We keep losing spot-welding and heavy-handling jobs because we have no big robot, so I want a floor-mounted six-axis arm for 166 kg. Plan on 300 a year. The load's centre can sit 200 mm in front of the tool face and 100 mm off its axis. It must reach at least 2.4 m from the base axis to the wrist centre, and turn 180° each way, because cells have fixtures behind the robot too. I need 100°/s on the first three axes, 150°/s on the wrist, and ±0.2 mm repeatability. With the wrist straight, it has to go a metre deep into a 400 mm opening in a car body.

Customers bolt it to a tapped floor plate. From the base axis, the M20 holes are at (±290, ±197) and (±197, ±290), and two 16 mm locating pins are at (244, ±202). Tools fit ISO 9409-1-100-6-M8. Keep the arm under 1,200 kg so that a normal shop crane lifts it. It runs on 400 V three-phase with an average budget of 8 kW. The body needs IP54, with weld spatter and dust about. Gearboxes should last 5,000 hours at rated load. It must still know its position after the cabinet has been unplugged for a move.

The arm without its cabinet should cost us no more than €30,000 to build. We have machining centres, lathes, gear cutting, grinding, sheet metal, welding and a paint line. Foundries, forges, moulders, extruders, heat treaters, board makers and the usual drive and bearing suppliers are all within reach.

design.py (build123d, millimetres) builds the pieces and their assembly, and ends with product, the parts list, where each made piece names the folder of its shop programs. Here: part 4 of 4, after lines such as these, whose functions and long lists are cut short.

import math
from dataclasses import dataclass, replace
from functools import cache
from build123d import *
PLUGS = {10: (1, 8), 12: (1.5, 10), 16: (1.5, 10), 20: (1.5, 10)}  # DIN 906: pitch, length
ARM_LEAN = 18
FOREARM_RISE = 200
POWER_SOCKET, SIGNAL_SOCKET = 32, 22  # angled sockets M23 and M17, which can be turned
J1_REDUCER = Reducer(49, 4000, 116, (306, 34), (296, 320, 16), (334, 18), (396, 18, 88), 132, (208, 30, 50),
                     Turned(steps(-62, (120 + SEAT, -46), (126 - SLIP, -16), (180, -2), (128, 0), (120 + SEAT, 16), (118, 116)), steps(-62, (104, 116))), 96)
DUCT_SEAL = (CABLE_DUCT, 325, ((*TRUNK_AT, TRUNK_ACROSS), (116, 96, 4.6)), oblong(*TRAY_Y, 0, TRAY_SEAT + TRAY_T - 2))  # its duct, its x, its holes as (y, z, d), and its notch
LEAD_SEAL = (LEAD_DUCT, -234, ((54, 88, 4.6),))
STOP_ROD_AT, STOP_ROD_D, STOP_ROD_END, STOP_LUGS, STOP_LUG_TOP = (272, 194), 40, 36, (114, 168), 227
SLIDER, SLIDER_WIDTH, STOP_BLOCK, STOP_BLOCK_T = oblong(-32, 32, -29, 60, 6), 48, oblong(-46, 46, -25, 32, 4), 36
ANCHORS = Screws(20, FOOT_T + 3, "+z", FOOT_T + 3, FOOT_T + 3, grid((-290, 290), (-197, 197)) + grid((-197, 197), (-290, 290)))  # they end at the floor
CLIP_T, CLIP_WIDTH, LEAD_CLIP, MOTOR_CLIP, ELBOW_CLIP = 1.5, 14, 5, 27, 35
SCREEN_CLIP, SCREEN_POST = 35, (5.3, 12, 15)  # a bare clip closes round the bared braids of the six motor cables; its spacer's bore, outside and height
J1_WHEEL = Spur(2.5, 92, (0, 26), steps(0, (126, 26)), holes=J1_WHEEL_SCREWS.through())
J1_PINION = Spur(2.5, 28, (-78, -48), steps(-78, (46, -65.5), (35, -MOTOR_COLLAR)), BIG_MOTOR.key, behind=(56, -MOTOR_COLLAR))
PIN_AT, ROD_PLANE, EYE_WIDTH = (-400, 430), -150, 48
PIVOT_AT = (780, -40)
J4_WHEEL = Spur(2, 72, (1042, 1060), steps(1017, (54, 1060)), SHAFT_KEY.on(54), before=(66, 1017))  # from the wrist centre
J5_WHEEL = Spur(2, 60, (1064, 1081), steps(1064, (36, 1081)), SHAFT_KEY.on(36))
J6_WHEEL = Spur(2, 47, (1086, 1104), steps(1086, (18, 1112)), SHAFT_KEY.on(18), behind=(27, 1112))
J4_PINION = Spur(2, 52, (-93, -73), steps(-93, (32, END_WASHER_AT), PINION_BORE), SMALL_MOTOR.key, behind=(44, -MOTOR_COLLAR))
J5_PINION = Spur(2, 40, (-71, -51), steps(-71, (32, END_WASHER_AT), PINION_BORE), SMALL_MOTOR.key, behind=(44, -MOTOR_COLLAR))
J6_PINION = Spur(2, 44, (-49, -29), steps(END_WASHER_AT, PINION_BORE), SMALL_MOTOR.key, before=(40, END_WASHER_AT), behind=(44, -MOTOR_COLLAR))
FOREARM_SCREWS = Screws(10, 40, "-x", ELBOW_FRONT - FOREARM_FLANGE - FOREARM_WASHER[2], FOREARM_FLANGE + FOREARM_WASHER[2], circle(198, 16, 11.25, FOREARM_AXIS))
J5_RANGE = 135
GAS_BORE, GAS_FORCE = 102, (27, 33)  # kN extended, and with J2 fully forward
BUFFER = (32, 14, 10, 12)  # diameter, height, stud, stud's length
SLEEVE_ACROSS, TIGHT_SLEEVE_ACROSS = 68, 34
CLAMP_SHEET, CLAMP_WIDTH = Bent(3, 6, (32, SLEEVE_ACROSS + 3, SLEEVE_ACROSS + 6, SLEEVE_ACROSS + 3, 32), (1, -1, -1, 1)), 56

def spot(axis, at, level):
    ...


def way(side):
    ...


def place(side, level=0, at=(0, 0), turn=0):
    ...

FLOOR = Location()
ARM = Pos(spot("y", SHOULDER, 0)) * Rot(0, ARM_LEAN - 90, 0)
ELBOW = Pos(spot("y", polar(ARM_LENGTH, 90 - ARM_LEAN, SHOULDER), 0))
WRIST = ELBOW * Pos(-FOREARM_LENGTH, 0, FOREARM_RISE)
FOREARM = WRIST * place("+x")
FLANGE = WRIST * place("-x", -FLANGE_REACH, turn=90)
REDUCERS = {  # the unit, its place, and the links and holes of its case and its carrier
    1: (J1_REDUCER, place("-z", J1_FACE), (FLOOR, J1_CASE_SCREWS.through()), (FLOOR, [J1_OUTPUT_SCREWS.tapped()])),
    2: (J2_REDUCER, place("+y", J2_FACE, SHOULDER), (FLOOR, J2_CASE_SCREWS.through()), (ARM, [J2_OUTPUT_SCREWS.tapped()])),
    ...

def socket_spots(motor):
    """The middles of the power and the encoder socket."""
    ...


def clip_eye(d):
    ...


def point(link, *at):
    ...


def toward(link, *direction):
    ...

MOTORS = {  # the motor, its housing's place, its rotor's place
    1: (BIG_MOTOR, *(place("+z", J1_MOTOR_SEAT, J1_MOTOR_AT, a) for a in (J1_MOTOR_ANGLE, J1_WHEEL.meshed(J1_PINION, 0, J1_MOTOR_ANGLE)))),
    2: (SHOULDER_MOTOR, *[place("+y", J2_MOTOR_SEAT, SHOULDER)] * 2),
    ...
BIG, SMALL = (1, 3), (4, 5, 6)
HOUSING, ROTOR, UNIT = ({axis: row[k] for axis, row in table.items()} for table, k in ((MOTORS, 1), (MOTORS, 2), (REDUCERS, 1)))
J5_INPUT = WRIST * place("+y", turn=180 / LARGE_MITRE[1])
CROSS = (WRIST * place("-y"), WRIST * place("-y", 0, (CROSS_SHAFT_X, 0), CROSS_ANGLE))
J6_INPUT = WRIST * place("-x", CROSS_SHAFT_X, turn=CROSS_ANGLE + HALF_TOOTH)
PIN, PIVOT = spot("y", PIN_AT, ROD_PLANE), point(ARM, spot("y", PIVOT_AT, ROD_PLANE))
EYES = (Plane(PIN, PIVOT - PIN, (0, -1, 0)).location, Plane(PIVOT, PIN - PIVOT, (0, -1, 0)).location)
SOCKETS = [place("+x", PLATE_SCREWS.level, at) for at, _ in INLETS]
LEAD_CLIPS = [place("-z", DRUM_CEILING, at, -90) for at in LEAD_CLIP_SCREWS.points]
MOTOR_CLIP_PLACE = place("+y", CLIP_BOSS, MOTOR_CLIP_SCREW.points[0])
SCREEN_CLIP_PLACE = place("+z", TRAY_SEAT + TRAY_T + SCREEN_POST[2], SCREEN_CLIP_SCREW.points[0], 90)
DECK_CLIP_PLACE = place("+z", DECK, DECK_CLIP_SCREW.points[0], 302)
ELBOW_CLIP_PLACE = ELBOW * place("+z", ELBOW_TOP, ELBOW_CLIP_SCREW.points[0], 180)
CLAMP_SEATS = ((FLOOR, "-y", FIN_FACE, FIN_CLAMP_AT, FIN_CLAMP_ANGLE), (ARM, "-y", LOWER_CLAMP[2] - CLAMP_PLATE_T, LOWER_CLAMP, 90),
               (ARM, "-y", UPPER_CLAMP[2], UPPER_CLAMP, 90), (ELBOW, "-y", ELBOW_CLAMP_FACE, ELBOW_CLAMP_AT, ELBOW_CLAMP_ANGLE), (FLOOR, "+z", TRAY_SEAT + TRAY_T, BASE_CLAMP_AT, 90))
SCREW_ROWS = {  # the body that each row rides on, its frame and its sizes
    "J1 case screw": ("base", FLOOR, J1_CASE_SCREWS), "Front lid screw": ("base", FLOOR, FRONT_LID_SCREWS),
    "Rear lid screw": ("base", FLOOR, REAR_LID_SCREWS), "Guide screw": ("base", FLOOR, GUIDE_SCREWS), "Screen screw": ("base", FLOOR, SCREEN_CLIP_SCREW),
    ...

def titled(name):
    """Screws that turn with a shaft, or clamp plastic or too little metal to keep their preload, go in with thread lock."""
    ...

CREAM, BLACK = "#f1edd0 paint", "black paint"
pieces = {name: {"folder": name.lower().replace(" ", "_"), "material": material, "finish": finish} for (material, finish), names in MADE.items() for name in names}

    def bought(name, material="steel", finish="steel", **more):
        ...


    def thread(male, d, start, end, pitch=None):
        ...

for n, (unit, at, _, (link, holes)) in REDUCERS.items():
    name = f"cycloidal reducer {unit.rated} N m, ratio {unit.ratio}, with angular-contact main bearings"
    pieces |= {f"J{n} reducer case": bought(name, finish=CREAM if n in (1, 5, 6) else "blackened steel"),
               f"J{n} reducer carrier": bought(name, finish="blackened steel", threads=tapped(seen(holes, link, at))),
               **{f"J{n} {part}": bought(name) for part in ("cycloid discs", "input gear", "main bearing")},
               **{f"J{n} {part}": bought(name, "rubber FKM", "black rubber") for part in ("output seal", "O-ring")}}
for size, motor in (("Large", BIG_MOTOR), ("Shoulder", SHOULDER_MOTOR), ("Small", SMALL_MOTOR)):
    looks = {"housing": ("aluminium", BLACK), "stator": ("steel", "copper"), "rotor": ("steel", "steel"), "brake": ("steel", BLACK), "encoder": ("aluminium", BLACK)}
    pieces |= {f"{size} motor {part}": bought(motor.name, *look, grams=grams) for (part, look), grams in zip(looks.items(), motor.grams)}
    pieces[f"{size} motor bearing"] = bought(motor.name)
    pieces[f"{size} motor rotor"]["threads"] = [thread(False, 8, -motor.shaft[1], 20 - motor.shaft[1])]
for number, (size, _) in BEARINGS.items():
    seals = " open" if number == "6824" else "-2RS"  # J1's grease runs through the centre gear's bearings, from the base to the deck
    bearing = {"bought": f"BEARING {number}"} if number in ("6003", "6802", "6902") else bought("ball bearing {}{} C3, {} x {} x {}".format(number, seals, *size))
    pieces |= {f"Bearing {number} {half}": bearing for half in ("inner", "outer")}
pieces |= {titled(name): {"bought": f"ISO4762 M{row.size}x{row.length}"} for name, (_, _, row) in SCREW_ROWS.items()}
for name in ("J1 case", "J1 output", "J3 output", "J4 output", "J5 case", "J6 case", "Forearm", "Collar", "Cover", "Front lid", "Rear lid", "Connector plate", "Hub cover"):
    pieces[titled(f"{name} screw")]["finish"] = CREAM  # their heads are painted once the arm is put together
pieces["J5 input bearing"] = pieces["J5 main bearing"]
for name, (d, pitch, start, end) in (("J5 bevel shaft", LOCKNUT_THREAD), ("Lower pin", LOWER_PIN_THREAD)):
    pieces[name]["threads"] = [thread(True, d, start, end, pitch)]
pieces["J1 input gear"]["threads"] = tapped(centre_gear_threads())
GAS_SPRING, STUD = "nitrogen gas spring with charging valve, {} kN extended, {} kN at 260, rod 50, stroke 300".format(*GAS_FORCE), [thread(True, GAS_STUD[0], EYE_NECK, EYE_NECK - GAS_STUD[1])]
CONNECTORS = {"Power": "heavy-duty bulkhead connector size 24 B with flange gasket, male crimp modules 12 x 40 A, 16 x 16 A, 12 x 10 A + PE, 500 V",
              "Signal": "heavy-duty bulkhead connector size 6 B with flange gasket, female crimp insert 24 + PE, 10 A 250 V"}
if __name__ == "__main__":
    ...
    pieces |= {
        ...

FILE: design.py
        **{name: bought(f"cushioned cable clip DIN 3016, {d} mm", finish="zinc steel") for name, d in (("Lead clip", LEAD_CLIP), ("Motor clip", MOTOR_CLIP), ("Deck clip", SLEEVE_ACROSS), ("Elbow clip", ELBOW_CLIP))},
        "Anchor washer": {"bought": "ISO7089 M20"}, "Pinion screw, thread lock": {"bought": "ISO4762 M8x20"}, "Bearing retainer screw, thread lock": {"bought": "ISO10642 M3x8"},
        "Earth washer": bought("wedge-locking washer pair DIN 25201 M6", finish="zinc steel"), "Socket nut": {"bought": "ISO10511 M4"}, "Clamp nut": {"bought": "ISO7040 M8"},
        **{f"{lid} gasket": bought("self-adhesive closed-cell EPDM foam tape 8 x 8", "foam", "black rubber") for lid in ("Front", "Rear", "Plate")},
        **{f"{duct} seal": bought("slit cable entry block of closed-cell EPDM foam, 40 thick, cut 40% higher than its duct", "foam", "black rubber") for duct in ("Lead", "Duct")},
        "J4 input seal": bought("shaft seal DIN 3760 70 x 90 x 10", "rubber FKM", "black rubber"), "Retainer washer": bought("washer DIN 440 5.5 x 18 x 2"),
        "Needle bearing HK4016": bought("needle bearing HK4016-2RS, with two lip seals"), "Needle bearing HK1516": bought("needle bearing HK1516-2RS, with two lip seals"),
        **{f"{kind} socket {part}": bought(name, *look) for kind, name in CONNECTORS.items() for part, look in (("housing", ("aluminium", "grey paint")), ("insert", ("PC", "grey plastic")))},
        "Stop buffer": bought("urethane buffer block 92 x 57 x 36, bore 40", "rubber", "black rubber"),
        "Clamp insert": bought("slit rubber clamp insert 34 x 68 x 56", "rubber", "black rubber"), "Base clamp insert": bought("slit rubber clamp insert 42 x 68 x 56", "rubber", "black rubber"),
        "Clip insert": bought("slit rubber clamp insert 34 x 68 x 14", "rubber", "black rubber"), "Screen washer": {"bought": "ISO7089 M5"},
        "Screen clip": bought(f"screen earthing clip of tinned copper, {SCREEN_CLIP} mm", "copper", "zinc steel"), "Screen post": bought("spacer sleeve {} x {} x {}".format(*SCREEN_POST), finish="zinc steel"),
        "Stop pad": bought("urethane buffer ring 32 x 48 x 26", "rubber", "#e8e0b8 plastic"), "J2 stop pad": bought("urethane buffer ring 40 x 68 x 36", "rubber", "#e8e0b8 plastic"),
        "Buffer": bought("urethane buffer 32 x 14 with stud M10", "rubber", "black rubber", threads=[thread(True, BUFFER[2], 0, -BUFFER[3])]),
        "Pipe seal": bought("shaft seal DIN 3760 100 x 125 x 12", "rubber FKM", "black rubber"), "Collar seal": bought("shaft seal DIN 3760 120 x 140 x 10", "rubber FKM", "black rubber"),
        "Large end washer": bought("shaft end washer 9 x 44 x 4"), "End washer": bought("shaft end washer 9 x 30 x 4"),
        "Balancer cylinder": bought(GAS_SPRING, finish=BLACK, threads=STUD), "Balancer rod": bought(GAS_SPRING, finish="chrome", threads=STUD),
        **{f"Eye bearing {half}": bought("sealed needle roller bearing 40 x 62 x 40 with thrust rings") for half in ("inner", "outer")},
        "Shaft key": bought("parallel key DIN 6885 A 6 x 6 x 14"), "Bevel key": bought("parallel key DIN 6885 A 4 x 4 x 10"),
        "Needle bearing HK2016": bought("needle bearing HK2016-2RS, with two lip seals"), "Needle bearing HK1512": bought("needle bearing HK1512"),
        "Thrust bearing": bought("needle thrust bearing AXK 2035 with washers"), "Bevel shim": bought("shim ring 63 x 72 x 0.5"),
        "Locknut": bought("locknut KM7 M35x1.5, self-locking", threads=[thread(False, 35, 0, 8, 1.5)]),
        "Large mitre gear": bought("mitre gear module 2.5, 23 teeth, hardened and lapped"), "Small mitre gear": bought("mitre gear module 2.5, 17 teeth, hardened and lapped"),
        **{name: bought(f"taper screw plug DIN 906 M{d}x{PLUGS[d][0]}", finish="blackened steel", threads=[thread(True, d, 0, -PLUGS[d][1], PLUGS[d][0])])
           for name, d in (("Cover plug", 10), ("Wrist plug", 10), ("Grease plug", 12), ("Filler plug", 16), ("Blanking plug", 20))}}

    # ------------------------------------------------------------ what moves as one
    def each(name, *numbers):
        return [f"{name}-{n}" for n in numbers]

    def one(*names):
        return [f"{name}-1" for name in names]

    def row(name):
        return each(titled(name), *range(1, len(SCREW_ROWS[name][2].points) + 1))

    def motor_part(n, part):
        size, axes = ("Large", BIG) if n in BIG else ("Small", SMALL) if n in SMALL else ("Shoulder", (n,))
        return f"{size} motor {part}-{axes.index(n) + 1}"

    def motor_body(n):
        first = 2 * int(motor_part(n, "bearing")[-1]) - 1
        return [*(motor_part(n, part) for part in ("housing", "stator", "brake", "encoder")), *each(motor_part(n, "bearing")[:-2], first, first + 1)]

    def case(n):
        return [*one(f"J{n} reducer case", f"J{n} output seal", f"J{n} O-ring"), *each(f"J{n} main bearing", 1, 2)]

    def carrier(n):
        return one(f"J{n} reducer carrier", f"J{n} cycloid discs")

    def pinion(n):
        if n in (2, 3):
            return one(f"J{n} input gear", titled(f"J{n} input screw"))
        return [f"J{n} pinion-1", f"End washer-{n - 3}" if n in SMALL else "Large end washer-1", f"Pinion screw, thread lock-{max(n - 2, 1)}"]

    def cross(k):
        return [*(f"Cross {part}-{k}" for part in ("shaft", "spacer", "gear")), f"Small mitre gear-{k + 1}", f"Mitre shim-{k + 1}", *each("Bevel key", k + 3, k + 6), *each("Bearing 6902 inner", 2 * k - 1, 2 * k)]

    FOREARM_WASHERS, RETAINER_ROW = each("Forearm washer", *range(1, len(FOREARM_SCREWS.points) + 1)), each("Bearing retainer screw, thread lock", 1, 2, 3, 4)
    bodies = {
        "base": ["Base-1", *case(1)],
        "stop slider": ["Stop slider-1"],
        "turret": [*one("Turret", "Cable pipe", "Stop dog", "Turret bracket", "Harness clamp", "Clamp insert", "Motor clip", "Deck clip", "Clip insert", "Lower pin", "Lower pin sleeve", "Pin cap", "Eye bearing inner"),
                   "Dog dowel-1", "Eye shield-1", "Locknut-2", *each("Bearing 6824 outer", 1, 2),
                   "Blanking plug-1", *each("Clamp nut", 1, 2), *each("Grease plug", 1, 2, 3), *each("J2 stop pin", 1, 2), *each("J2 stop pad", 1, 2), *carrier(1), *case(2), *motor_body(1), *motor_body(2)],
        "J1 centre gear": [*one("J1 input gear", "J1 wheel"), *each("Bearing 6824 inner", 1, 2)],
        "lower arm": [*one("Lower arm", "Hub cover", "Clamp plate", "Buffer", "J3 stop pin", "Upper pin", "Upper pin sleeve"), "Stop pad-1", *each("Access cap", 1, 2), "Pin cap-2", "Eye bearing inner-2",
                      *each("Harness clamp", 2, 3), *each("Clamp insert", 3, 4), *carrier(2), *carrier(3)],
        "balancer cylinder": ["Balancer cylinder-1", "Balancer eye-2", "Eye bearing outer-2"],
        "balancer rod": one("Balancer rod", "Balancer eye", "Eye bearing outer"),
        "upper arm": [*one("Elbow housing", "Elbow bracket", "Elbow clip", "Forearm", "Collar", "Collar seal", "Filler plug", "Bearing 6011 outer", "Bearing 6003 outer"), "Harness clamp-4", "Clamp insert-2",
                      "Bearing 6911 outer-1", *FOREARM_WASHERS,
                      *each("Grease plug", 4, 5, 6, 8), *each("Wrist plug", 1, 2), *each("Retainer washer", 1, 2, 3), *each("Clamp nut", 3, 4), "J4 input seal-1", *case(3), *case(4), *(copy for n in (3, *SMALL) for copy in motor_body(n))],
        "J4 shaft": [*one("J4 shaft", "J4 wheel", "J4 input gear", "Bearing 6011 inner", "Bearing 6911 inner", "Needle bearing HK4016"), *each("Shaft key", 2, 3)],
        "J5 shaft": [*one("J5 shaft", "J5 wheel", "J5 bevel shaft", "Large mitre gear", "Bevel key", "Locknut", "Needle bearing HK2016", "Bearing 6207 inner", "Bearing 6908 inner"),
                     "Shaft key-4", *one("Needle bearing HK1512", "Needle bearing HK1516")],
        "J6 shaft": [*one("J6 shaft", "J6 wheel", "J6 bevel shaft", "Small mitre gear", "Mitre shim", "Bevel thrust bearing", "Bevel washer", "Bevel circlip", "Thrust bearing", "Bearing 6003 inner"), "Shaft key-5", "Bevel key-3"],
        "wrist": [*one("Wrist body", "Bevel shim", "Cross sleeve", "Bearing 6207 outer", "Bearing 6908 outer", "Bearing 6908NR outer"), "Bearing 6908 inner-2", *each("Bearing 6902 outer", 1, 2),
                  *each("Wrist plug", 9, 10), *each("Sleeve screw, thread lock", 1, 2), *carrier(4), *carrier(5)],
        "J5 input": ["J5 input shaft-1", "J5 input gear-1", "Large mitre gear-2", "Bevel key-2", "Shaft key-1", "Bearing 6908NR inner-1"],
        "head": [*one("Head", "J5 cap", "J5 input bearing", "Cover gasket", "Side cover", "Bearing 6304 outer", "Bearing retainer", "Cheek seal"), *RETAINER_ROW, "Cross sleeve-2", "Bearing 6908 outer-2",
                 *each("Bearing 6902 outer", 3, 4), *each("Cover plug", 1, 2), *each("Wrist plug", *range(3, 9)), *case(5), *case(6)],
        "first cross shaft": cross(1),
        "second cross shaft": cross(2),
        "J6 input": ["J6 input shaft-1", "J6 input gear-1", "Small mitre gear-4", "Wide mitre shim-1", *each("Bevel key", 6, 9), "Bearing 6304 inner-1", "Bearing 6802 inner-1"],
        "flange": ["Tool flange-1", "Bearing 6802 outer-1", *each("Flange dowel", 1, 2), *carrier(6)],
        **{f"J{n} rotor": [motor_part(n, "rotor"), *pinion(n)] for n in MOTORS}}
    for name, (body, _, _) in SCREW_ROWS.items():
        bodies[body] += [copy for copy in row(name) if copy not in bodies[body]]

    PRESSED = {  # what is pressed into or onto each piece
        "Base-1": one("Stop rod", "Pipe seal"), "Stop rod-1": each("Stop buffer", 1, 2), "Turret-1": each("J2 stop pin", 1, 2), "Stop dog-1": one("Dog dowel"),
        "Lower arm-1": ["J3 stop pin-1", *each("Access cap", 1, 2)], "J2 stop pin-1": ["J2 stop pad-1"], "J2 stop pin-2": ["J2 stop pad-2"], "J3 stop pin-1": ["Stop pad-1"],
        "J1 input gear-1": each("Bearing 6824 inner", 1, 2), "Balancer eye-1": ["Eye bearing outer-1"], "Balancer eye-2": ["Eye bearing outer-2"],
        "Forearm-1": one("Bearing 6011 outer", "J4 input seal"), "Collar-1": one("Collar seal"), "J5 cap-1": one("J5 input bearing"),
        "J4 shaft-1": one("J4 wheel", "J4 input gear", "Bearing 6011 inner", "Bearing 6911 inner", "Needle bearing HK4016"),
        "J5 shaft-1": one("J5 wheel", "Needle bearing HK2016"), "J6 shaft-1": one("J6 wheel", "Bearing 6003 inner"),
        "J5 bevel shaft-1": one("Large mitre gear", "Bearing 6207 inner", "Needle bearing HK1512", "Needle bearing HK1516"), "J6 bevel shaft-1": ["Small mitre gear-1"],
        "J5 input shaft-1": ["Large mitre gear-2", "J5 input gear-1"], "J6 input shaft-1": ["Small mitre gear-4", "Bearing 6304 inner-1", "J6 input gear-1"],
        "Large mitre gear-1": ["Bearing 6908 inner-1"], "Large mitre gear-2": ["Bearing 6908NR inner-1"], "J6 input gear-1": ["Bearing 6802 inner-1"],
        "Wrist body-1": ["Cross sleeve-1"], "Head-1": ["Cross sleeve-2", "Cheek seal-1"], "Cross sleeve-1": ["Bearing 6908 inner-2"], "J6 reducer carrier-1": each("Flange dowel", 1, 2),
        **{f"Cross shaft-{k}": [f"Small mitre gear-{k + 1}", f"Cross gear-{k}", *each("Bearing 6902 inner", 2 * k - 1, 2 * k)] for k in (1, 2)}}

    # ------------------------------------------------------------ joints and drives
    X, Y, Z = way("+x"), way("+y"), way("+z")
    SPEEDS = {1: 125, 2: 115, 3: 121, 4: 180, 5: 173, 6: 260}
    # Rated: at most 0.85 of motor torque times ratio. The balancer takes 7900 of the 8900 N m that weight and payload ask of J2 at full reach, and 3300 of 8250 fully back.
    # The most that J2 must hold is 5400 N m, with the payload over its back. With its centre as far out as the wrist allows and J3 at the controller's limit it is 5880: 34.4 of the motor's 35 N m, with the losses.
    TORQUES = {1: (3800, 10000), 2: (5975, 12000), 3: (3700, 9200), 4: (960, 2400), 5: (960, 2400), 6: (500, 1250)}

    def hinge(name, on, moves, at, axis, limits=None, **more):
        return {"name": name, "type": "hinge", "on": on, "moves": moves, "at": at, "axis": axis, **({"range": limits} if limits else {}), **more}

    def spins(body, on, at, axis):
        return hinge(body, on, body, at.position, axis)

    def geared(follows, drive, ratio, *between, **more):
        return {"follows": follows, "drive": drive, "ratio": ratio, "between": list(between), **more}

    def reduced(follows, n, sense=1, part="cycloid discs"):
        return geared(follows, f"J{n}", sense * REDUCERS[n][0].ratio, f"J{n} input gear-1", f"J{n} {part}-1", unit=True)

    SLIDE = STOP_LUGS[0] - STOP_BLOCK_T - SLIDER_WIDTH / 2
    joints = [
        hinge("J1", "base", "turret", UNIT[1].position, Z, [-180, 180]),
        hinge("J2", "turret", "lower arm", UNIT[2].position, Y, [-80 - ARM_LEAN, 60 - ARM_LEAN]),
        # The controller counts J3 from the horizontal, -146.5 with J2 fully forward to 150 with J2 upright; here it counts from the lower arm
        hinge("J3", "lower arm", "upper arm", UNIT[3].position, Y, [-146.5 + 80 + ARM_LEAN, 150 + ARM_LEAN]),
        hinge("J4", "upper arm", "wrist", UNIT[4].position, X, [-360, 360]),
        hinge("J5", "wrist", "head", WRIST.position, Y, [-J5_RANGE, J5_RANGE]),
        hinge("J6", "head", "flange", UNIT[6].position, X, [-360, 360]),
        hinge("balancer pivot", "lower arm", "balancer cylinder", PIVOT, Y),
        {"name": "balancer stroke", "type": "slide", "on": "balancer cylinder", "moves": "balancer rod", "at": PIN, "axis": (PIVOT - PIN).normalized(), "range": [-6, 294]},
        {"name": "J1 stop", "type": "slide", "on": "base", "moves": "stop slider", "at": spot("y", STOP_ROD_AT, 0), "axis": Y, "range": [-SLIDE, SLIDE]},
        hinge("J1 centre gear", "turret", "J1 centre gear", UNIT[1].position, Z, [-180 * J1_REDUCER.ratio, 180 * J1_REDUCER.ratio]),
        spins("J1 rotor", "turret", ROTOR[1], Z), spins("J2 rotor", "turret", ROTOR[2], Y), spins("J3 rotor", "upper arm", ROTOR[3], Y),
        *(spins(f"J{n} rotor", "upper arm", ROTOR[n], X) for n in SMALL), *(spins(f"J{n} shaft", "upper arm", FOREARM, X) for n in SMALL),
        spins("J5 input", "wrist", J5_INPUT, Y), spins("first cross shaft", "head", CROSS[0], Y), spins("second cross shaft", "head", CROSS[1], Y), spins("J6 input", "head", J6_INPUT, X)]
    # A couple follows one drive. The controller also adds J4's angle to the J5 shaft, and J4's and J5's to the J6 shaft
    couples = [
        reduced("J1 centre gear", 1), reduced("J2 rotor", 2), reduced("J3 rotor", 3, -1), reduced("J4 shaft", 4), reduced("J5 input", 5, -1, "input bearing"), reduced("J6 input", 6),
        geared("J1 rotor", "J1 centre gear", -J1_WHEEL.teeth / J1_PINION.teeth, "J1 pinion-1", "J1 wheel-1"),
        geared("J5 shaft", "J5 input", -1, "Large mitre gear-1", "Large mitre gear-2"),
        geared("second cross shaft", "J6 input", -1, "Small mitre gear-3", "Small mitre gear-4"),
        geared("first cross shaft", "second cross shaft", -1, "Cross gear-1", "Cross gear-2"),
        geared("J6 shaft", "first cross shaft", 1, "Small mitre gear-1", "Small mitre gear-2"),
        *(geared(f"J{n} rotor", f"J{n} shaft", -wheel.teeth / small.teeth, f"J{n} pinion-1", f"J{n} wheel-1")
          for n, wheel, small in ((4, J4_WHEEL, J4_PINION), (5, J5_WHEEL, J5_PINION), (6, J6_WHEEL, J6_PINION)))]
    drives = [{"joint": f"J{n}", "by": [motor_part(n, "stator"), motor_part(n, "rotor")], "rated": TORQUES[n][0], "peak": TORQUES[n][1], "speed": SPEEDS[n], "brake": True} for n in MOTORS]
    drives[4]["with"], drives[5]["with"] = "J4", "J5"  # J6 turns with J4 as well

    # ------------------------------------------------------------ order of assembly
    def put(copies, side=None, travel=0):
        return {"put": [copies] if isinstance(copies, str) else copies, **({"from": side, "travel": travel} if travel else {})}

    def group(name, *moves):
        return {"group": name, "steps": list(moves)}

    def screw_in(name, travel=0):
        _, link, sizes = SCREW_ROWS[name]
        return put(row(name), toward(link, way(sizes.side)), travel or (330 if "motor" in name else sizes.length + sizes.sunk + 2))

    def screw_round(name, middle, washers=None):
        """A ring of screws round a neck: the upper half comes from above, the lower from below."""
        sizes = SCREW_ROWS[name][2]
        return [{"put": [copy for copy, (_, z) in zip(washers or row(name), sizes.points) if s * (z - middle) > 0], "path": [-X * (sizes.length + 2), Z * s * 200]} for s in (1, -1)]

    def bearing(number, k=1):
        return [f"Bearing {number} inner-{k}", f"Bearing {number} outer-{k}"]

    def reducer(n):
        return [*case(n), *carrier(n)]

    def whole_motor(n):
        return [*motor_body(n), motor_part(n, "rotor")]

    def geared_motor(n, side):
        return [group(f"J{n} motor", put(whole_motor(n)), *(put(copy, -side, 120) for copy in pinion(n))), put(f"@J{n} motor", side, 400)]

    def eye_group(k):
        return group(f"eye {k}", put(f"Balancer eye-{k}"), put([f"Eye bearing inner-{k}", f"Eye bearing outer-{k}"], -Y, 60))

    def capped(end, k):
        return [put(f"{end} pin sleeve-1", -Y, 120), put(f"Pin cap-{k}", -Y, 20), screw_in(f"{end} cap screw")]

    def cross_group(k):
        return [group(f"cross shaft {k}", put(f"Cross sleeve-{k}"), put(bearing("6902", 2 * k - 1), Y, 20), put(f"Cross spacer-{k}", -Y, 40), put(bearing("6902", 2 * k), -Y, 20),
                      group(f"cross bevel {k}", put(f"Cross shaft-{k}"), put(f"Mitre shim-{k + 1}", Y, 20), put(f"Bevel key-{k + 3}", toward(CROSS[k - 1], X), 10), put(f"Small mitre gear-{k + 1}", Y, 30)),
                      put(f"@cross bevel {k}", Y, 70), put(f"Bevel key-{k + 6}", toward(CROSS[k - 1], X), 10)), put(f"@cross shaft {k}", -Y, 90)]

    # Flanges that close a grease room without an O-ring or gasket are laid on anaerobic sealant
    order = [
        put("Base-1"), put("Grease plug-7", Y, 20), put("Grease plug-9", -Y, 20), put("Pipe seal-1", Z, 80), put("Battery board-1", Z, 150), put("Encoder board-1", Z, 150), screw_in("Board screw", 150),

        put(each("Earth washer", 1, 2), Z, 150), screw_in("Earth screw", 150),
        # The bare base is turned over for the battery lead, the cable guide and the cover; nothing else is reached from below.
        {"put": ["Lead seal-1"], "path": [[-56, 0, 0], [0, 0, 150]]}, put(each("Lead clip", 1, 2), -Z, 150), screw_in("Lead clip screw"),
        put("Cable guide-1", -Z, 150), screw_in("Guide screw"), put("Base cover-1", -Z, 30), screw_in("Base cover screw", 25),
        put("Stop slider-1", Z, 100), put(each("Stop buffer", 1, 2), Z, 100), put("Stop rod-1", -Y, 320),
        put(reducer(1), Z, 120), screw_in("J1 case screw"),
        group("centre gear", put("J1 input gear-1"), put(bearing("6824", 2), -Z, 130), put("J1 wheel-1", Z, 60), screw_in("J1 wheel screw"), put(bearing("6824"), Z, 30)), put("@centre gear", Z, 140),
        group("turret", put("Turret-1"), group("dog", put("Stop dog-1"), put("Dog dowel-1", Z, 30)), put("@dog", -Z, 40), screw_in("Dog screw"), put("Grease plug-1", Z, 20), put(each("Grease plug", 2, 3), Y, 20),
              put("Blanking plug-1", -Y, 20), put(each("J2 stop pin", 1, 2), Y, 200), put(each("J2 stop pad", 1, 2), -Y, 42)),
        put("@turret", Z, 150), screw_in("J1 output screw"), put("Cable pipe-1", Z, 260), screw_in("Pipe screw"), *geared_motor(1, Z), screw_in("J1 motor screw"),
        put("Turret bracket-1", Z, 40), screw_in("Turret bracket screw"),
        put(reducer(2), -Y, 400), screw_in("J2 case screw"), *geared_motor(2, Y), screw_in("J2 motor screw"),
        # The gas spring goes in empty, and is charged once both its pins are in.
        group("lower arm", put("Lower arm-1"), put("Buffer-1", -Y, 30), put("J3 stop pin-1", Y, 40), put("Stop pad-1", Y, 40),
              group("balancer", put(one("Balancer cylinder", "Balancer rod")), eye_group(1), put("@eye 1", toward(EYES[1], X), 40), eye_group(2), put("@eye 2", toward(EYES[0], X), 40)),
              put("@balancer", toward(EYES[1], X), 1050), put("Upper pin-1", Y, 200), *capped("Upper", 2)),
        {"put": ["@lower arm"], "path": [[0, -6, 0], [0, 0, 600]]}, screw_in("J2 output screw", 300), put(each("Access cap", 1, 2), -Y, 20),
        put("Eye shield-1", -X, 120), put("Lower pin-1", -Y, 200), {"put": ["Locknut-2"], "path": [[0, 14, 0], [-150, 0, 0]]}, *capped("Lower", 1),
        {"put": ["Hub cover-1"], "path": [[0, -8, 0], [-400, 0, -260]]}, screw_in("Hub cover screw"),
        group("elbow", put("Elbow housing-1"), put(each("Grease plug", 4, 5, 6), Y, 20), put("Grease plug-8", -Z, 20), put("Filler plug-1", -Y, 20), put(reducer(3), -Y, 150), screw_in("J3 case screw")),
        put("@elbow", Y, 100), screw_in("J3 output screw"), *geared_motor(3, Y), screw_in("J3 motor screw"),
        # Each long shaft stands on its open front end while its wheel is pressed on.
        group("forearm", put("Forearm-1"),
              group("J4 shaft", put("J4 shaft-1"), put(bearing("6011"), X, 80), put("Needle bearing HK4016-1", X, 20), put(bearing("6911"), -X, 50), put("Shaft key-2", Y, 12), put("J4 input gear-1", -X, 40)),
              put("@J4 shaft", X, 750), put(each("Retainer washer", 1, 2, 3), X, 60), screw_in("Retainer screw"), put("Shaft key-3", Y, 12), put("J4 wheel-1", X, 60),
              put("J4 input seal-1", -X, 60), put("Wrist plug-1", Y, 20), put("Wrist plug-2", Z, 20),
              group("J5 shaft", put("J5 shaft-1"), put("Needle bearing HK2016-1", X, 20)), put("@J5 shaft", -X, 880), put("Shaft key-4", Y, 12), put("J5 wheel-1", X, 30),
              put("J6 shaft-1", -X, 900), put("Thrust bearing-1", X, 50), put("Shaft key-5", Y, 12), put("J6 wheel-1", X, 50), put(bearing("6003"), X, 20)),
        put("@forearm", -X, 150), *screw_round("Forearm screw", FOREARM_RISE, FOREARM_WASHERS), *screw_round("Forearm screw", FOREARM_RISE),
        *(move for n in SMALL for move in geared_motor(n, X)), screw_in("Wrist motor screw"),
        put(reducer(4), -X, 160), screw_in("J4 case screw"), put("Collar-1", -X, 130), screw_in("Collar screw"), put("Collar seal-1", -X, 30),
        group("wrist", put("Wrist body-1"), put("Wrist plug-9", Z, 20), put("Wrist plug-10", -Z, 20), put("Bevel shim-1", X, 30),
              group("bevel shafts", put("J5 bevel shaft-1"), put("Needle bearing HK1512-1", -X, 20), put("Needle bearing HK1516-1", X, 20), put(bearing("6207"), X, 70), put("Locknut-1", X, 50),
                    put("Bevel key-1", Y, 10), group("J5 driving bevel", put("Large mitre gear-1"), put(bearing("6908"), X, 20)), put("@J5 driving bevel", -X, 30),
                    group("J6 driving bevel", put("J6 bevel shaft-1"), put("Bevel thrust bearing-1", -X, 30), put("Mitre shim-1", -X, 20), put("Bevel key-3", Y, 10), put("Small mitre gear-1", -X, 30)), put("@J6 driving bevel", -X, 260),
                    put("Bevel washer-1", X, 40), put("Bevel circlip-1", X, 40)),
              put("@bevel shafts", X, 220),
              group("J5 driven bevel", put("Large mitre gear-2"), put(bearing("6908NR"), Y, 20),
                    group("J5 input shaft", put("J5 input shaft-1"), put(["Bevel key-2", "Shaft key-1"], toward(J5_INPUT, X), 14)), put("@J5 input shaft", Y, 30),
                    put("J5 input gear-1", Y, 30), screw_in("J5 input screw", 80)),
              put("Head-1", -X, 250), put("@J5 driven bevel", Y, 90), put(reducer(5), Y, 100), screw_in("J5 output screw"),
              group("J5 cap", put("J5 cap-1"), put("J5 input bearing-1", -Y, 30)), put("@J5 cap", Y, 30), screw_in("J5 case screw"),
              *cross_group(1), put("Sleeve screw, thread lock-1", Z, 40), put("Sleeve screw, thread lock-2", -Z, 40),
              put("Cheek seal-1", -Y, 45), put(bearing("6908", 2), -Y, 40), *cross_group(2), put("Cross gear-1", -Y, 30), put("Cross gear-2", -Y, 30),
              put("Cover gasket-1", -Y, 20), put("Side cover-1", -Y, 20), screw_in("Cover screw"), put(each("Cover plug", 1, 2), -Y, 20),
              put(each("Wrist plug", 3, 4, 5, 6), Y, 20), put("Wrist plug-7", Z, 45), put("Wrist plug-8", -Z, 45), screw_in("Head pad screw"),
              group("J6 driven bevel", put("J6 input shaft-1"), put(bearing("6304"), X, 40), put("Wide mitre shim-1", X, 20), put(each("Bevel key", 6, 9), toward(J6_INPUT, X), 20), put("Small mitre gear-4", X, 30),
                    put("J6 input gear-1", -X, 30), put(bearing("6802"), -X, 20)),
              put("@J6 driven bevel", -X, 80), put("Bearing retainer-1", -X, 60), put(RETAINER_ROW, -X, 60), put(reducer(6), -X, 60), screw_in("J6 case screw"),
              put("Tool flange-1", -X, 20), put(each("Flange dowel", 1, 2), -X, 40), screw_in("Flange screw")),
        # With the brakes released, the long shafts are turned until their splines drop in: first J5, then J6.
        put("@wrist", -X, 100), *screw_round("J4 output screw", 0),
        put("Elbow bracket-1", Z, 120), screw_in("Elbow bracket screw"), put("Clamp plate-1", -Y, 20), put(each("Clamp insert", 1, 2, 3, 4), -Y, 70),
        group("deck clip", put("Deck clip-1"), put("Clip insert-1", toward(DECK_CLIP_PLACE, Y), 20)), put("@deck clip", Z, 80), screw_in("Deck clip screw"),
        *(move for k, name in enumerate(("Turret", "Lower", "Upper", "Elbow"), 1) for move in (put(f"Harness clamp-{k}", -Y, 90), screw_in(f"{name} clamp screw"))),
        put(each("Clamp nut", 1, 2, 3, 4), Y, 14),
        group("tray", put("Harness tray-1"), put("Base clamp insert-1", Z, 70), put("Harness clamp-5", Z, 90), screw_in("Base clamp screw")),
        {"put": ["@tray"], "path": [[0, 0, 8], [230, 0, 0]]}, {"put": ["Duct seal-1"], "path": [[65, 0, 0], [0, 0, 170]]}, screw_in("Tray screw", 150),
        put("Motor clip-1", Y, 150), screw_in("Motor clip screw", 200), put("Elbow clip-1", Z, 40), screw_in("Elbow clip screw"),
        group("connector plate", put("Connector plate-1"), *(put(one(f"{kind} socket housing", f"{kind} socket insert"), X, 30) for kind in CONNECTORS), screw_in("Socket screw"), put(each("Socket nut", *range(1, 9)), -X, 12)),
        put("Plate gasket-1", X, 40), put("@connector plate", X, 40), screw_in("Connector plate screw"),
        *(put(f"Screen {part}-1", Z, 150) for part in ("post", "clip", "washer")), screw_in("Screen screw", 150),
        put("Rear gasket-1", Z, 40), put("Rear lid-1", Z, 40), screw_in("Rear lid screw"), put("Front gasket-1", Z - X, 40), put("Front lid-1", -X, 200), screw_in("Front lid screw"),
        *({"put": [f"Anchor {part}-{k}" for k, (_, y) in enumerate(ANCHORS.points, 1) if s * y > 0], "path": [Z * 60, Y * s * 300]} for part in ("washer", "bolt") for s in (1, -1))]

    # ------------------------------------------------------------ wiring
    # The cabinet holds the six servo drives, the supplies and the two-channel stop circuit, which cuts the drives and drops the brakes.
    # Rails: 400 V three-phase from each drive, 14 A for J1 and J3 and 17 A for J2 (35 at peak, on 40 A contacts), and 6 A (15, on 16 A) for J4 to J6, through socket X1;
    # 24 V from each brake output, 1.2 A and 0.8 A, through X1; 5 V, 0.6 A for the encoders, through X2 and the encoder board's fuse;
    # 3.6 V, 0.2 mA from the battery board, which keeps the encoders' turn counts while the cabinet is off.
    # Each motor has one screened cable for windings, earth and brake (M23), and one with three twisted pairs for its encoder (M17),
    # which also reports the winding's thermal protector. The base has an earth wire of its own.
    # Every screen is earthed at both ends. At the motors it lies on the plug's shell. In the base the motor cables' braids lie in the screen clip, which a strap ties to a post;
    # the drain wires of the encoder cables and their trunk have a pin each on the encoder board, which its four screws bond to the base.
    def held(piece, link, at, along):
        return {"by": piece, "at": point(link, *at), "along": toward(link, *along)}

    def entry(piece, seal, hole):
        return held(piece, FLOOR, spot("x", seal[2][hole], seal[1]), X)

    def breakout(link, at, along):
        return {"at": point(link, *at), "along": Vector(along).normalized()}

    def led(link, *points):
        return [point(link, *at) for at in points]

    def motor_plug(n, part, out):
        """`out`: the way that its angled socket is turned, in the motor's frame."""
        k, size, kind = (0, POWER_SOCKET, "M23 6") if part == "housing" else (1, SIGNAL_SOCKET, "M17 7")
        return {"on": motor_part(n, part), "by": kind, "at": point(HOUSING[n], socket_spots(MOTORS[n][0])[k] + Vector(out) * size / 2),
                "out": toward(HOUSING[n], *out), "keyed": "cut to length, and marked with the axis number"}

    def base_socket(kind, at, pins, amps):
        return {"on": f"{kind} socket housing-1", "drawn": f"{kind} socket insert-1", "by": f"heavy-duty {pins}", "at": point(at, 0, 0, -8), "out": -X, "amps": amps,
                "keyed": "by the housing's size and the insert's gender", "after": f"{kind} socket insert-1"}  # the crimped contacts are pushed into the insert through the box's open top

    def board_plug(ref, board="Encoder"):
        return {"board": f"{board} board-1", "ref": ref, "keyed": "cut to length, and marked with the axis number"}

    def ring_end(name, k, out):
        sizes = SCREW_ROWS[name][2]
        return {"on": f"{name}-{k}", "by": f"ring M{sizes.size}", "at": spot("z", sizes.points[k - 1], sizes.level), "out": out}

    def motor_cable(n):
        size, d, amps, brake = (1.5, 11, 6, 0.8) if n in SMALL else (4, 13, 14 if n in BIG else 17, 1.2)
        cores = (("U", "brown", amps), ("V", "black", amps), ("PE", "green-yellow", 0), ("BRAKE+", "white", brake), ("BRAKE-", "blue", brake), ("W", "grey", amps))
        pins = (4 * n - 3, 4 * n - 2, 4 * n, 27 + 2 * n, 28 + 2 * n, 4 * n - 1)  # of X1; the brakes have the last module to themselves
        return {"kind": f"6x{size} screened robot cable 600 V", "d": d, "from": "X1", "to": f"M{n}",
                "cores": [[f"J{n} {net}", str(pins[pin - 1]), str(pin), colour, load] for pin, (net, colour, load) in enumerate(cores, 1)]}

    def pin_to_pin(kind, start, end, cores):
        return {"kind": kind, "from": start, "to": end, "cores": [[net, str(pin), str(pin), colour, amps] for pin, (net, colour, amps) in enumerate(cores, 1)]}

    def encoder_cable(n):
        cores = (("VENC", "red", 0.1), ("GND", "black", 0.1), (f"SD{n}A", "blue", 0.02), (f"SD{n}B", "white", 0.02), ("VBAT", "pink", 0.001), ("GND", "grey", 0.001))
        return pin_to_pin("6x0.25 screened robot cable, twisted pairs and drain wire", f"B{n}", f"E{n}", (DRAIN, *cores)) | {"d": 8}

    DRAIN = ("SHIELD", "green", 0)
    PLUG_WAYS = {1: ((0, 1, 0),) * 2, 2: ((0, 1, 0),) * 2, 3: ((0, 0, 1),) * 2, 4: ((0, 0, -1), (1, 0, 0)), 5: ((0, -1, 0),) * 2, 6: ((0, 0, -1), (1, 0, 0))}
    SLEEVE = "white conduit 52"
    TIGHT_SLEEVE = "white sleeve"  # drawn tight round the cables, where they bend sharply
    CLAMPED = {"turret": "Clamp insert-1", "lower": "Clamp insert-3", "upper": "Clamp insert-4", "elbow": "Clamp insert-2", "base": "Base clamp insert-1"}
    CLAMP_EYES = {name: link * place(*seat) * Pos(Z * SLEEVE_ACROSS / 2) for name, (link, *seat) in zip(CLAMPED, CLAMP_SEATS)}

    def sleeve_end(eye, along):
        """The sleeve is gathered and tied beside each clamp, whose insert grips the cables themselves."""
        return breakout(eye, Y * along, toward(eye, Y))

    arm_harness = {
        "name": "Arm", "after": "Clamp plate-1",
        "ends": {"X1": base_socket("Power", SOCKETS[0], 41, 40), "PE": ring_end("Earth screw", 1, Y),
                 **{f"B{n}": board_plug(f"J{n}") for n in MOTORS},
                 **{f"{end}{n}": motor_plug(n, part, out) for n, ways in PLUG_WAYS.items() for end, part, out in zip("ME", ("housing", "encoder"), ways)}},
        "holds": {"entry": entry("Duct seal-1", DUCT_SEAL, 0), "screens": held("Screen clip-1", SCREEN_CLIP_PLACE, clip_eye(SCREEN_CLIP), Y),
                  "pedestal": held("Motor clip-1", MOTOR_CLIP_PLACE, clip_eye(MOTOR_CLIP), Y),
                  **{name: held(CLAMPED[name], eye, (0, 0, 0), Y) for name, eye in CLAMP_EYES.items()},
                  "past deck": sleeve_end(DECK_CLIP_PLACE * Pos(clip_eye(SLEEVE_ACROSS)), -20),
                  **{f"{side} {name}": sleeve_end(CLAMP_EYES[name], s * (CLAMP_WIDTH / 2 + 2)) for side, name, s in (("below", "lower", 1), ("above", "lower", -1), ("below", "upper", 1))},
                  "deck": held("Clip insert-1", DECK_CLIP_PLACE, clip_eye(SLEEVE_ACROSS), Y),
                  "top": held("Elbow clip-1", ELBOW_CLIP_PLACE, clip_eye(ELBOW_CLIP), Y),
                  "board": breakout(FLOOR, (385, 96, 120), Y), "J3 motor": breakout(ELBOW, (-15, 262, 125), (1, 1, -2))},
        "runs": [{"via": ["X1", 64, "screens", 65, "entry", 50, "base"], "cover": "ties"}, ["X1", 215, (420, -110, 85), "PE"], {"via": ["entry", 205, (372, -5, 100), (390, 45, 118), "board"], "cover": "ties"},
                 *(["board", 175 - 15 * n, f"B{n}"] for n in MOTORS),
                 {"via": ["base", 1310, (70, -4, 70), (0, 16, 170), (-14, 14, 360), (-18, 30, 640), (-56, 100, 765), (-96, 172, 660), "pedestal"], "cover": "braid"},
                 ["pedestal", 350, (-88, 225, 435), (-25, 280, 450), (50, 280, 490), "M1"], ["pedestal", 350, (-88, 220, 450), (-35, 258, 505), (40, 250, 570), "E1"],
                 ["pedestal", 375, (-100, 205, 425), (-140, 300, 440), "M2"], ["pedestal", 400, (-112, 225, 430), (-190, 340, 490), "E2"],
                 {"via": ["base", 1310, (70, -26, 70), (8, -14, 170), (10, -8, 360), (6, 22, 560), (50, 28, 725), (130, 12, 720), "turret"], "cover": "grey braid"},
                 {"via": ["turret", 340, (278, -35, 415), (235, -95, 400), "deck"], "cover": TIGHT_SLEEVE},
                 {"via": ["past deck", 868, (-140, -300, 405), (-265, -335, 560), (-288, -325, 790), "below lower"], "cover": SLEEVE},
                 {"via": ["above lower", 526, "below upper"], "cover": SLEEVE},
                 *({"via": via, "cover": TIGHT_SLEEVE} for via in (["deck", 20, "past deck"], ["below lower", 30, "lower", 30, "above lower"], ["below upper", 30, "upper"])),
                 {"via": ["upper", 810, *led(ELBOW, (-25, -345, -125), (118, -378, 15), (30, -300, 135), (-85, -213, 200)), "elbow"], "cover": TIGHT_SLEEVE},
                 {"via": ["elbow", 322, *led(ELBOW, (-146, -160, 372), (-112, -60, 385)), "top"], "cover": TIGHT_SLEEVE},
                 {"via": ["top", 400, *led(ELBOW, (-85, 200, 335), (-40, 240, 210)), "J3 motor"], "cover": TIGHT_SLEEVE},
                 ["J3 motor", 270, *led(ELBOW, (45, 315, 40), (100, 275, 5)), "M3"], ["J3 motor", 255, *led(ELBOW, (15, 335, 45), (62, 330, 5)), "E3"],
                 ["top", 275, *led(ELBOW, (-95, 165, 355), (-60, 178, 295)), "M4"], ["top", 400, *led(ELBOW, (-100, 175, 345), (-90, 180, 220), (-50, 168, 162)), "M6"],
                 ["top", 370, *led(ELBOW, (-50, 160, 378), (60, 150, 375)), "M5"], ["top", 445, *led(ELBOW, (-40, 150, 378), (150, 120, 368)), "E5"],
                 ["top", 450, *led(ELBOW, (-50, 175, 365), (140, 235, 305)), "E4"], ["top", 490, *led(ELBOW, (-50, 175, 360), (150, 235, 190)), "E6"]],
        "wires": [["PE", "X1.41", "PE.1", "4 mm2 green-yellow"]],  # from the module frame's own earth contact
        "cables": [cable(n) for n in MOTORS for cable in (motor_cable, encoder_cable)]}
    PAIRS = [(f"SD{n}{line}", colour, 0.02) for n in MOTORS for line, colour in zip("AB", ("blue", "white"))]
    trunk = pin_to_pin("14x0.14 screened cable, twisted pairs and drain wire", "X2", "B7", [("+5V", "red", 0.6), ("GND", "black", 0.6), *PAIRS])
    trunk["cores"].append([DRAIN[0], "25", "15", *DRAIN[1:]])  # on the insert's earth contact
    harnesses = [
        arm_harness,
        {"name": "Encoder trunk", "after": "Clamp plate-1", "ends": {"X2": base_socket("Signal", SOCKETS[1], 25, 10), "B7": board_plug("J7")}, "runs": [["X2", 285, (396, 118, 88), (404, 200, 128), "B7"]],
         "cables": [trunk]},
        {"name": "Screen strap", "after": "Screen screw-1", "ends": {"clip": ring_end("Screen screw", 1, -Y), "post": ring_end("Earth screw", 2, Y)}, "runs": [["clip", 90, "post"]],
         "wires": [["SHIELD", "clip.1", "post.1", "6 mm2 green flex"]]},
        {"name": "Battery lead", "after": "Earth screw-1", "ends": {"cells": board_plug("J1", "Battery"), "B8": board_plug("J8")},
         "holds": {f"clip {k}": held(f"Lead clip-{k}", at, clip_eye(LEAD_CLIP), Y) for k, at in enumerate(LEAD_CLIPS, 1)}
         | {"out": entry("Lead seal-1", LEAD_SEAL, 0), "in": entry("Duct seal-1", DUCT_SEAL, 1)},
         "runs": [["cells", 125, (-300, 42, 88), "out", 176, "clip 1", 186, "clip 2", 245, "in", 92, "B8"]],
         "cables": [pin_to_pin("2x0.34 cable", "cells", "B8", (("VBAT", "red", 0.001), ("GND", "black", 0.001)))]}]

    FORWARD_PIVOT, BACK_PIVOT = (point(ARM * Rot(0, end, 0), spot("y", PIVOT_AT, ROD_PLANE)) for end in joints[1]["range"])
    product = {
        "name": "Six-axis heavy payload industrial robot arm, 166 kg",
        "yearly": 300,
        "pieces": pieces,
        "bodies": bodies,
        "joins": [[copy, seat, "press"] for seat, copies in PRESSED.items() for copy in copies] + [[CLAMPED[name], f"Harness clamp-{n}", "clamp"] for name, n in zip(CLAMPED, range(1, 6))]
        + [["Clip insert-1", "Deck clip-1", "clamp"], ["Bevel circlip-1", "J6 bevel shaft-1", "snap"]]
        + [[copy, "Base-1", how] for how, copies in (("glue", one("Front gasket", "Rear gasket", "Plate gasket")), ("press", one("Lead seal", "Duct seal"))) for copy in copies],
        "joints": joints,
        "loops": [{"between": ["balancer rod", "turret"], "at": PIN, "axis": Y}],
        "couples": couples,
        "followers": [{"joint": "J1 stop", "between": ["Stop slider-1", "Stop dog-1"], "pushed": True}],
        "stops": [{"joint": "J1 stop", "at": at, "between": ["Stop slider-1", f"Stop buffer-{k}"]} for k, at in ((1, -SLIDE), (2, SLIDE))],
        "drives": drives,
        "tools": [{"on": "Tool flange-1", "at": FLANGE.position, "payload_kg": 166}],
        "harnesses": harnesses,
        "order": order,
        "show": [{"move": {"J1": -50, "J2": -58, "J3": 20, "J5": -52}, "seconds": 1.6},
                 {"move": {"J1": -10, "J2": -15, "J3": 35, "J4": 90, "J5": -90, "J6": 120}, "seconds": 1.4},
                 {"move": {"J1": 55, "J2": -50, "J3": 30, "J4": 180, "J5": 70, "J6": -180}, "seconds": 1.6},
                 {"move": {f"J{n}": 0 for n in MOTORS}, "seconds": 1.6}],
        "stands": False,
        "mounted": ["Base-1"],
        "part_of": "robot cell with a tapped floor plate",
        "spec": {"grams": 1000000, "volts": 400, "watts": 8000, "mates": [["Tool flange-1", "PCD 100"]],
                 "ip": 54,  # of the body; the wrist has a lip seal at each of its joints
                 "loads": [{"on": "Tool flange-1", "newtons": 1630, "way": -Z, "at": FLANGE.position},
                           *({"on": "Lower pin-1", "newtons": 1000 * kilonewtons, "way": (PIN - pivot).normalized(), "at": PIN}
                             for pivot, kilonewtons in ((FORWARD_PIVOT, GAS_FORCE[1]), (PIVOT, GAS_FORCE[0]), (BACK_PIVOT, GAS_FORCE[0] + 1)))]}}
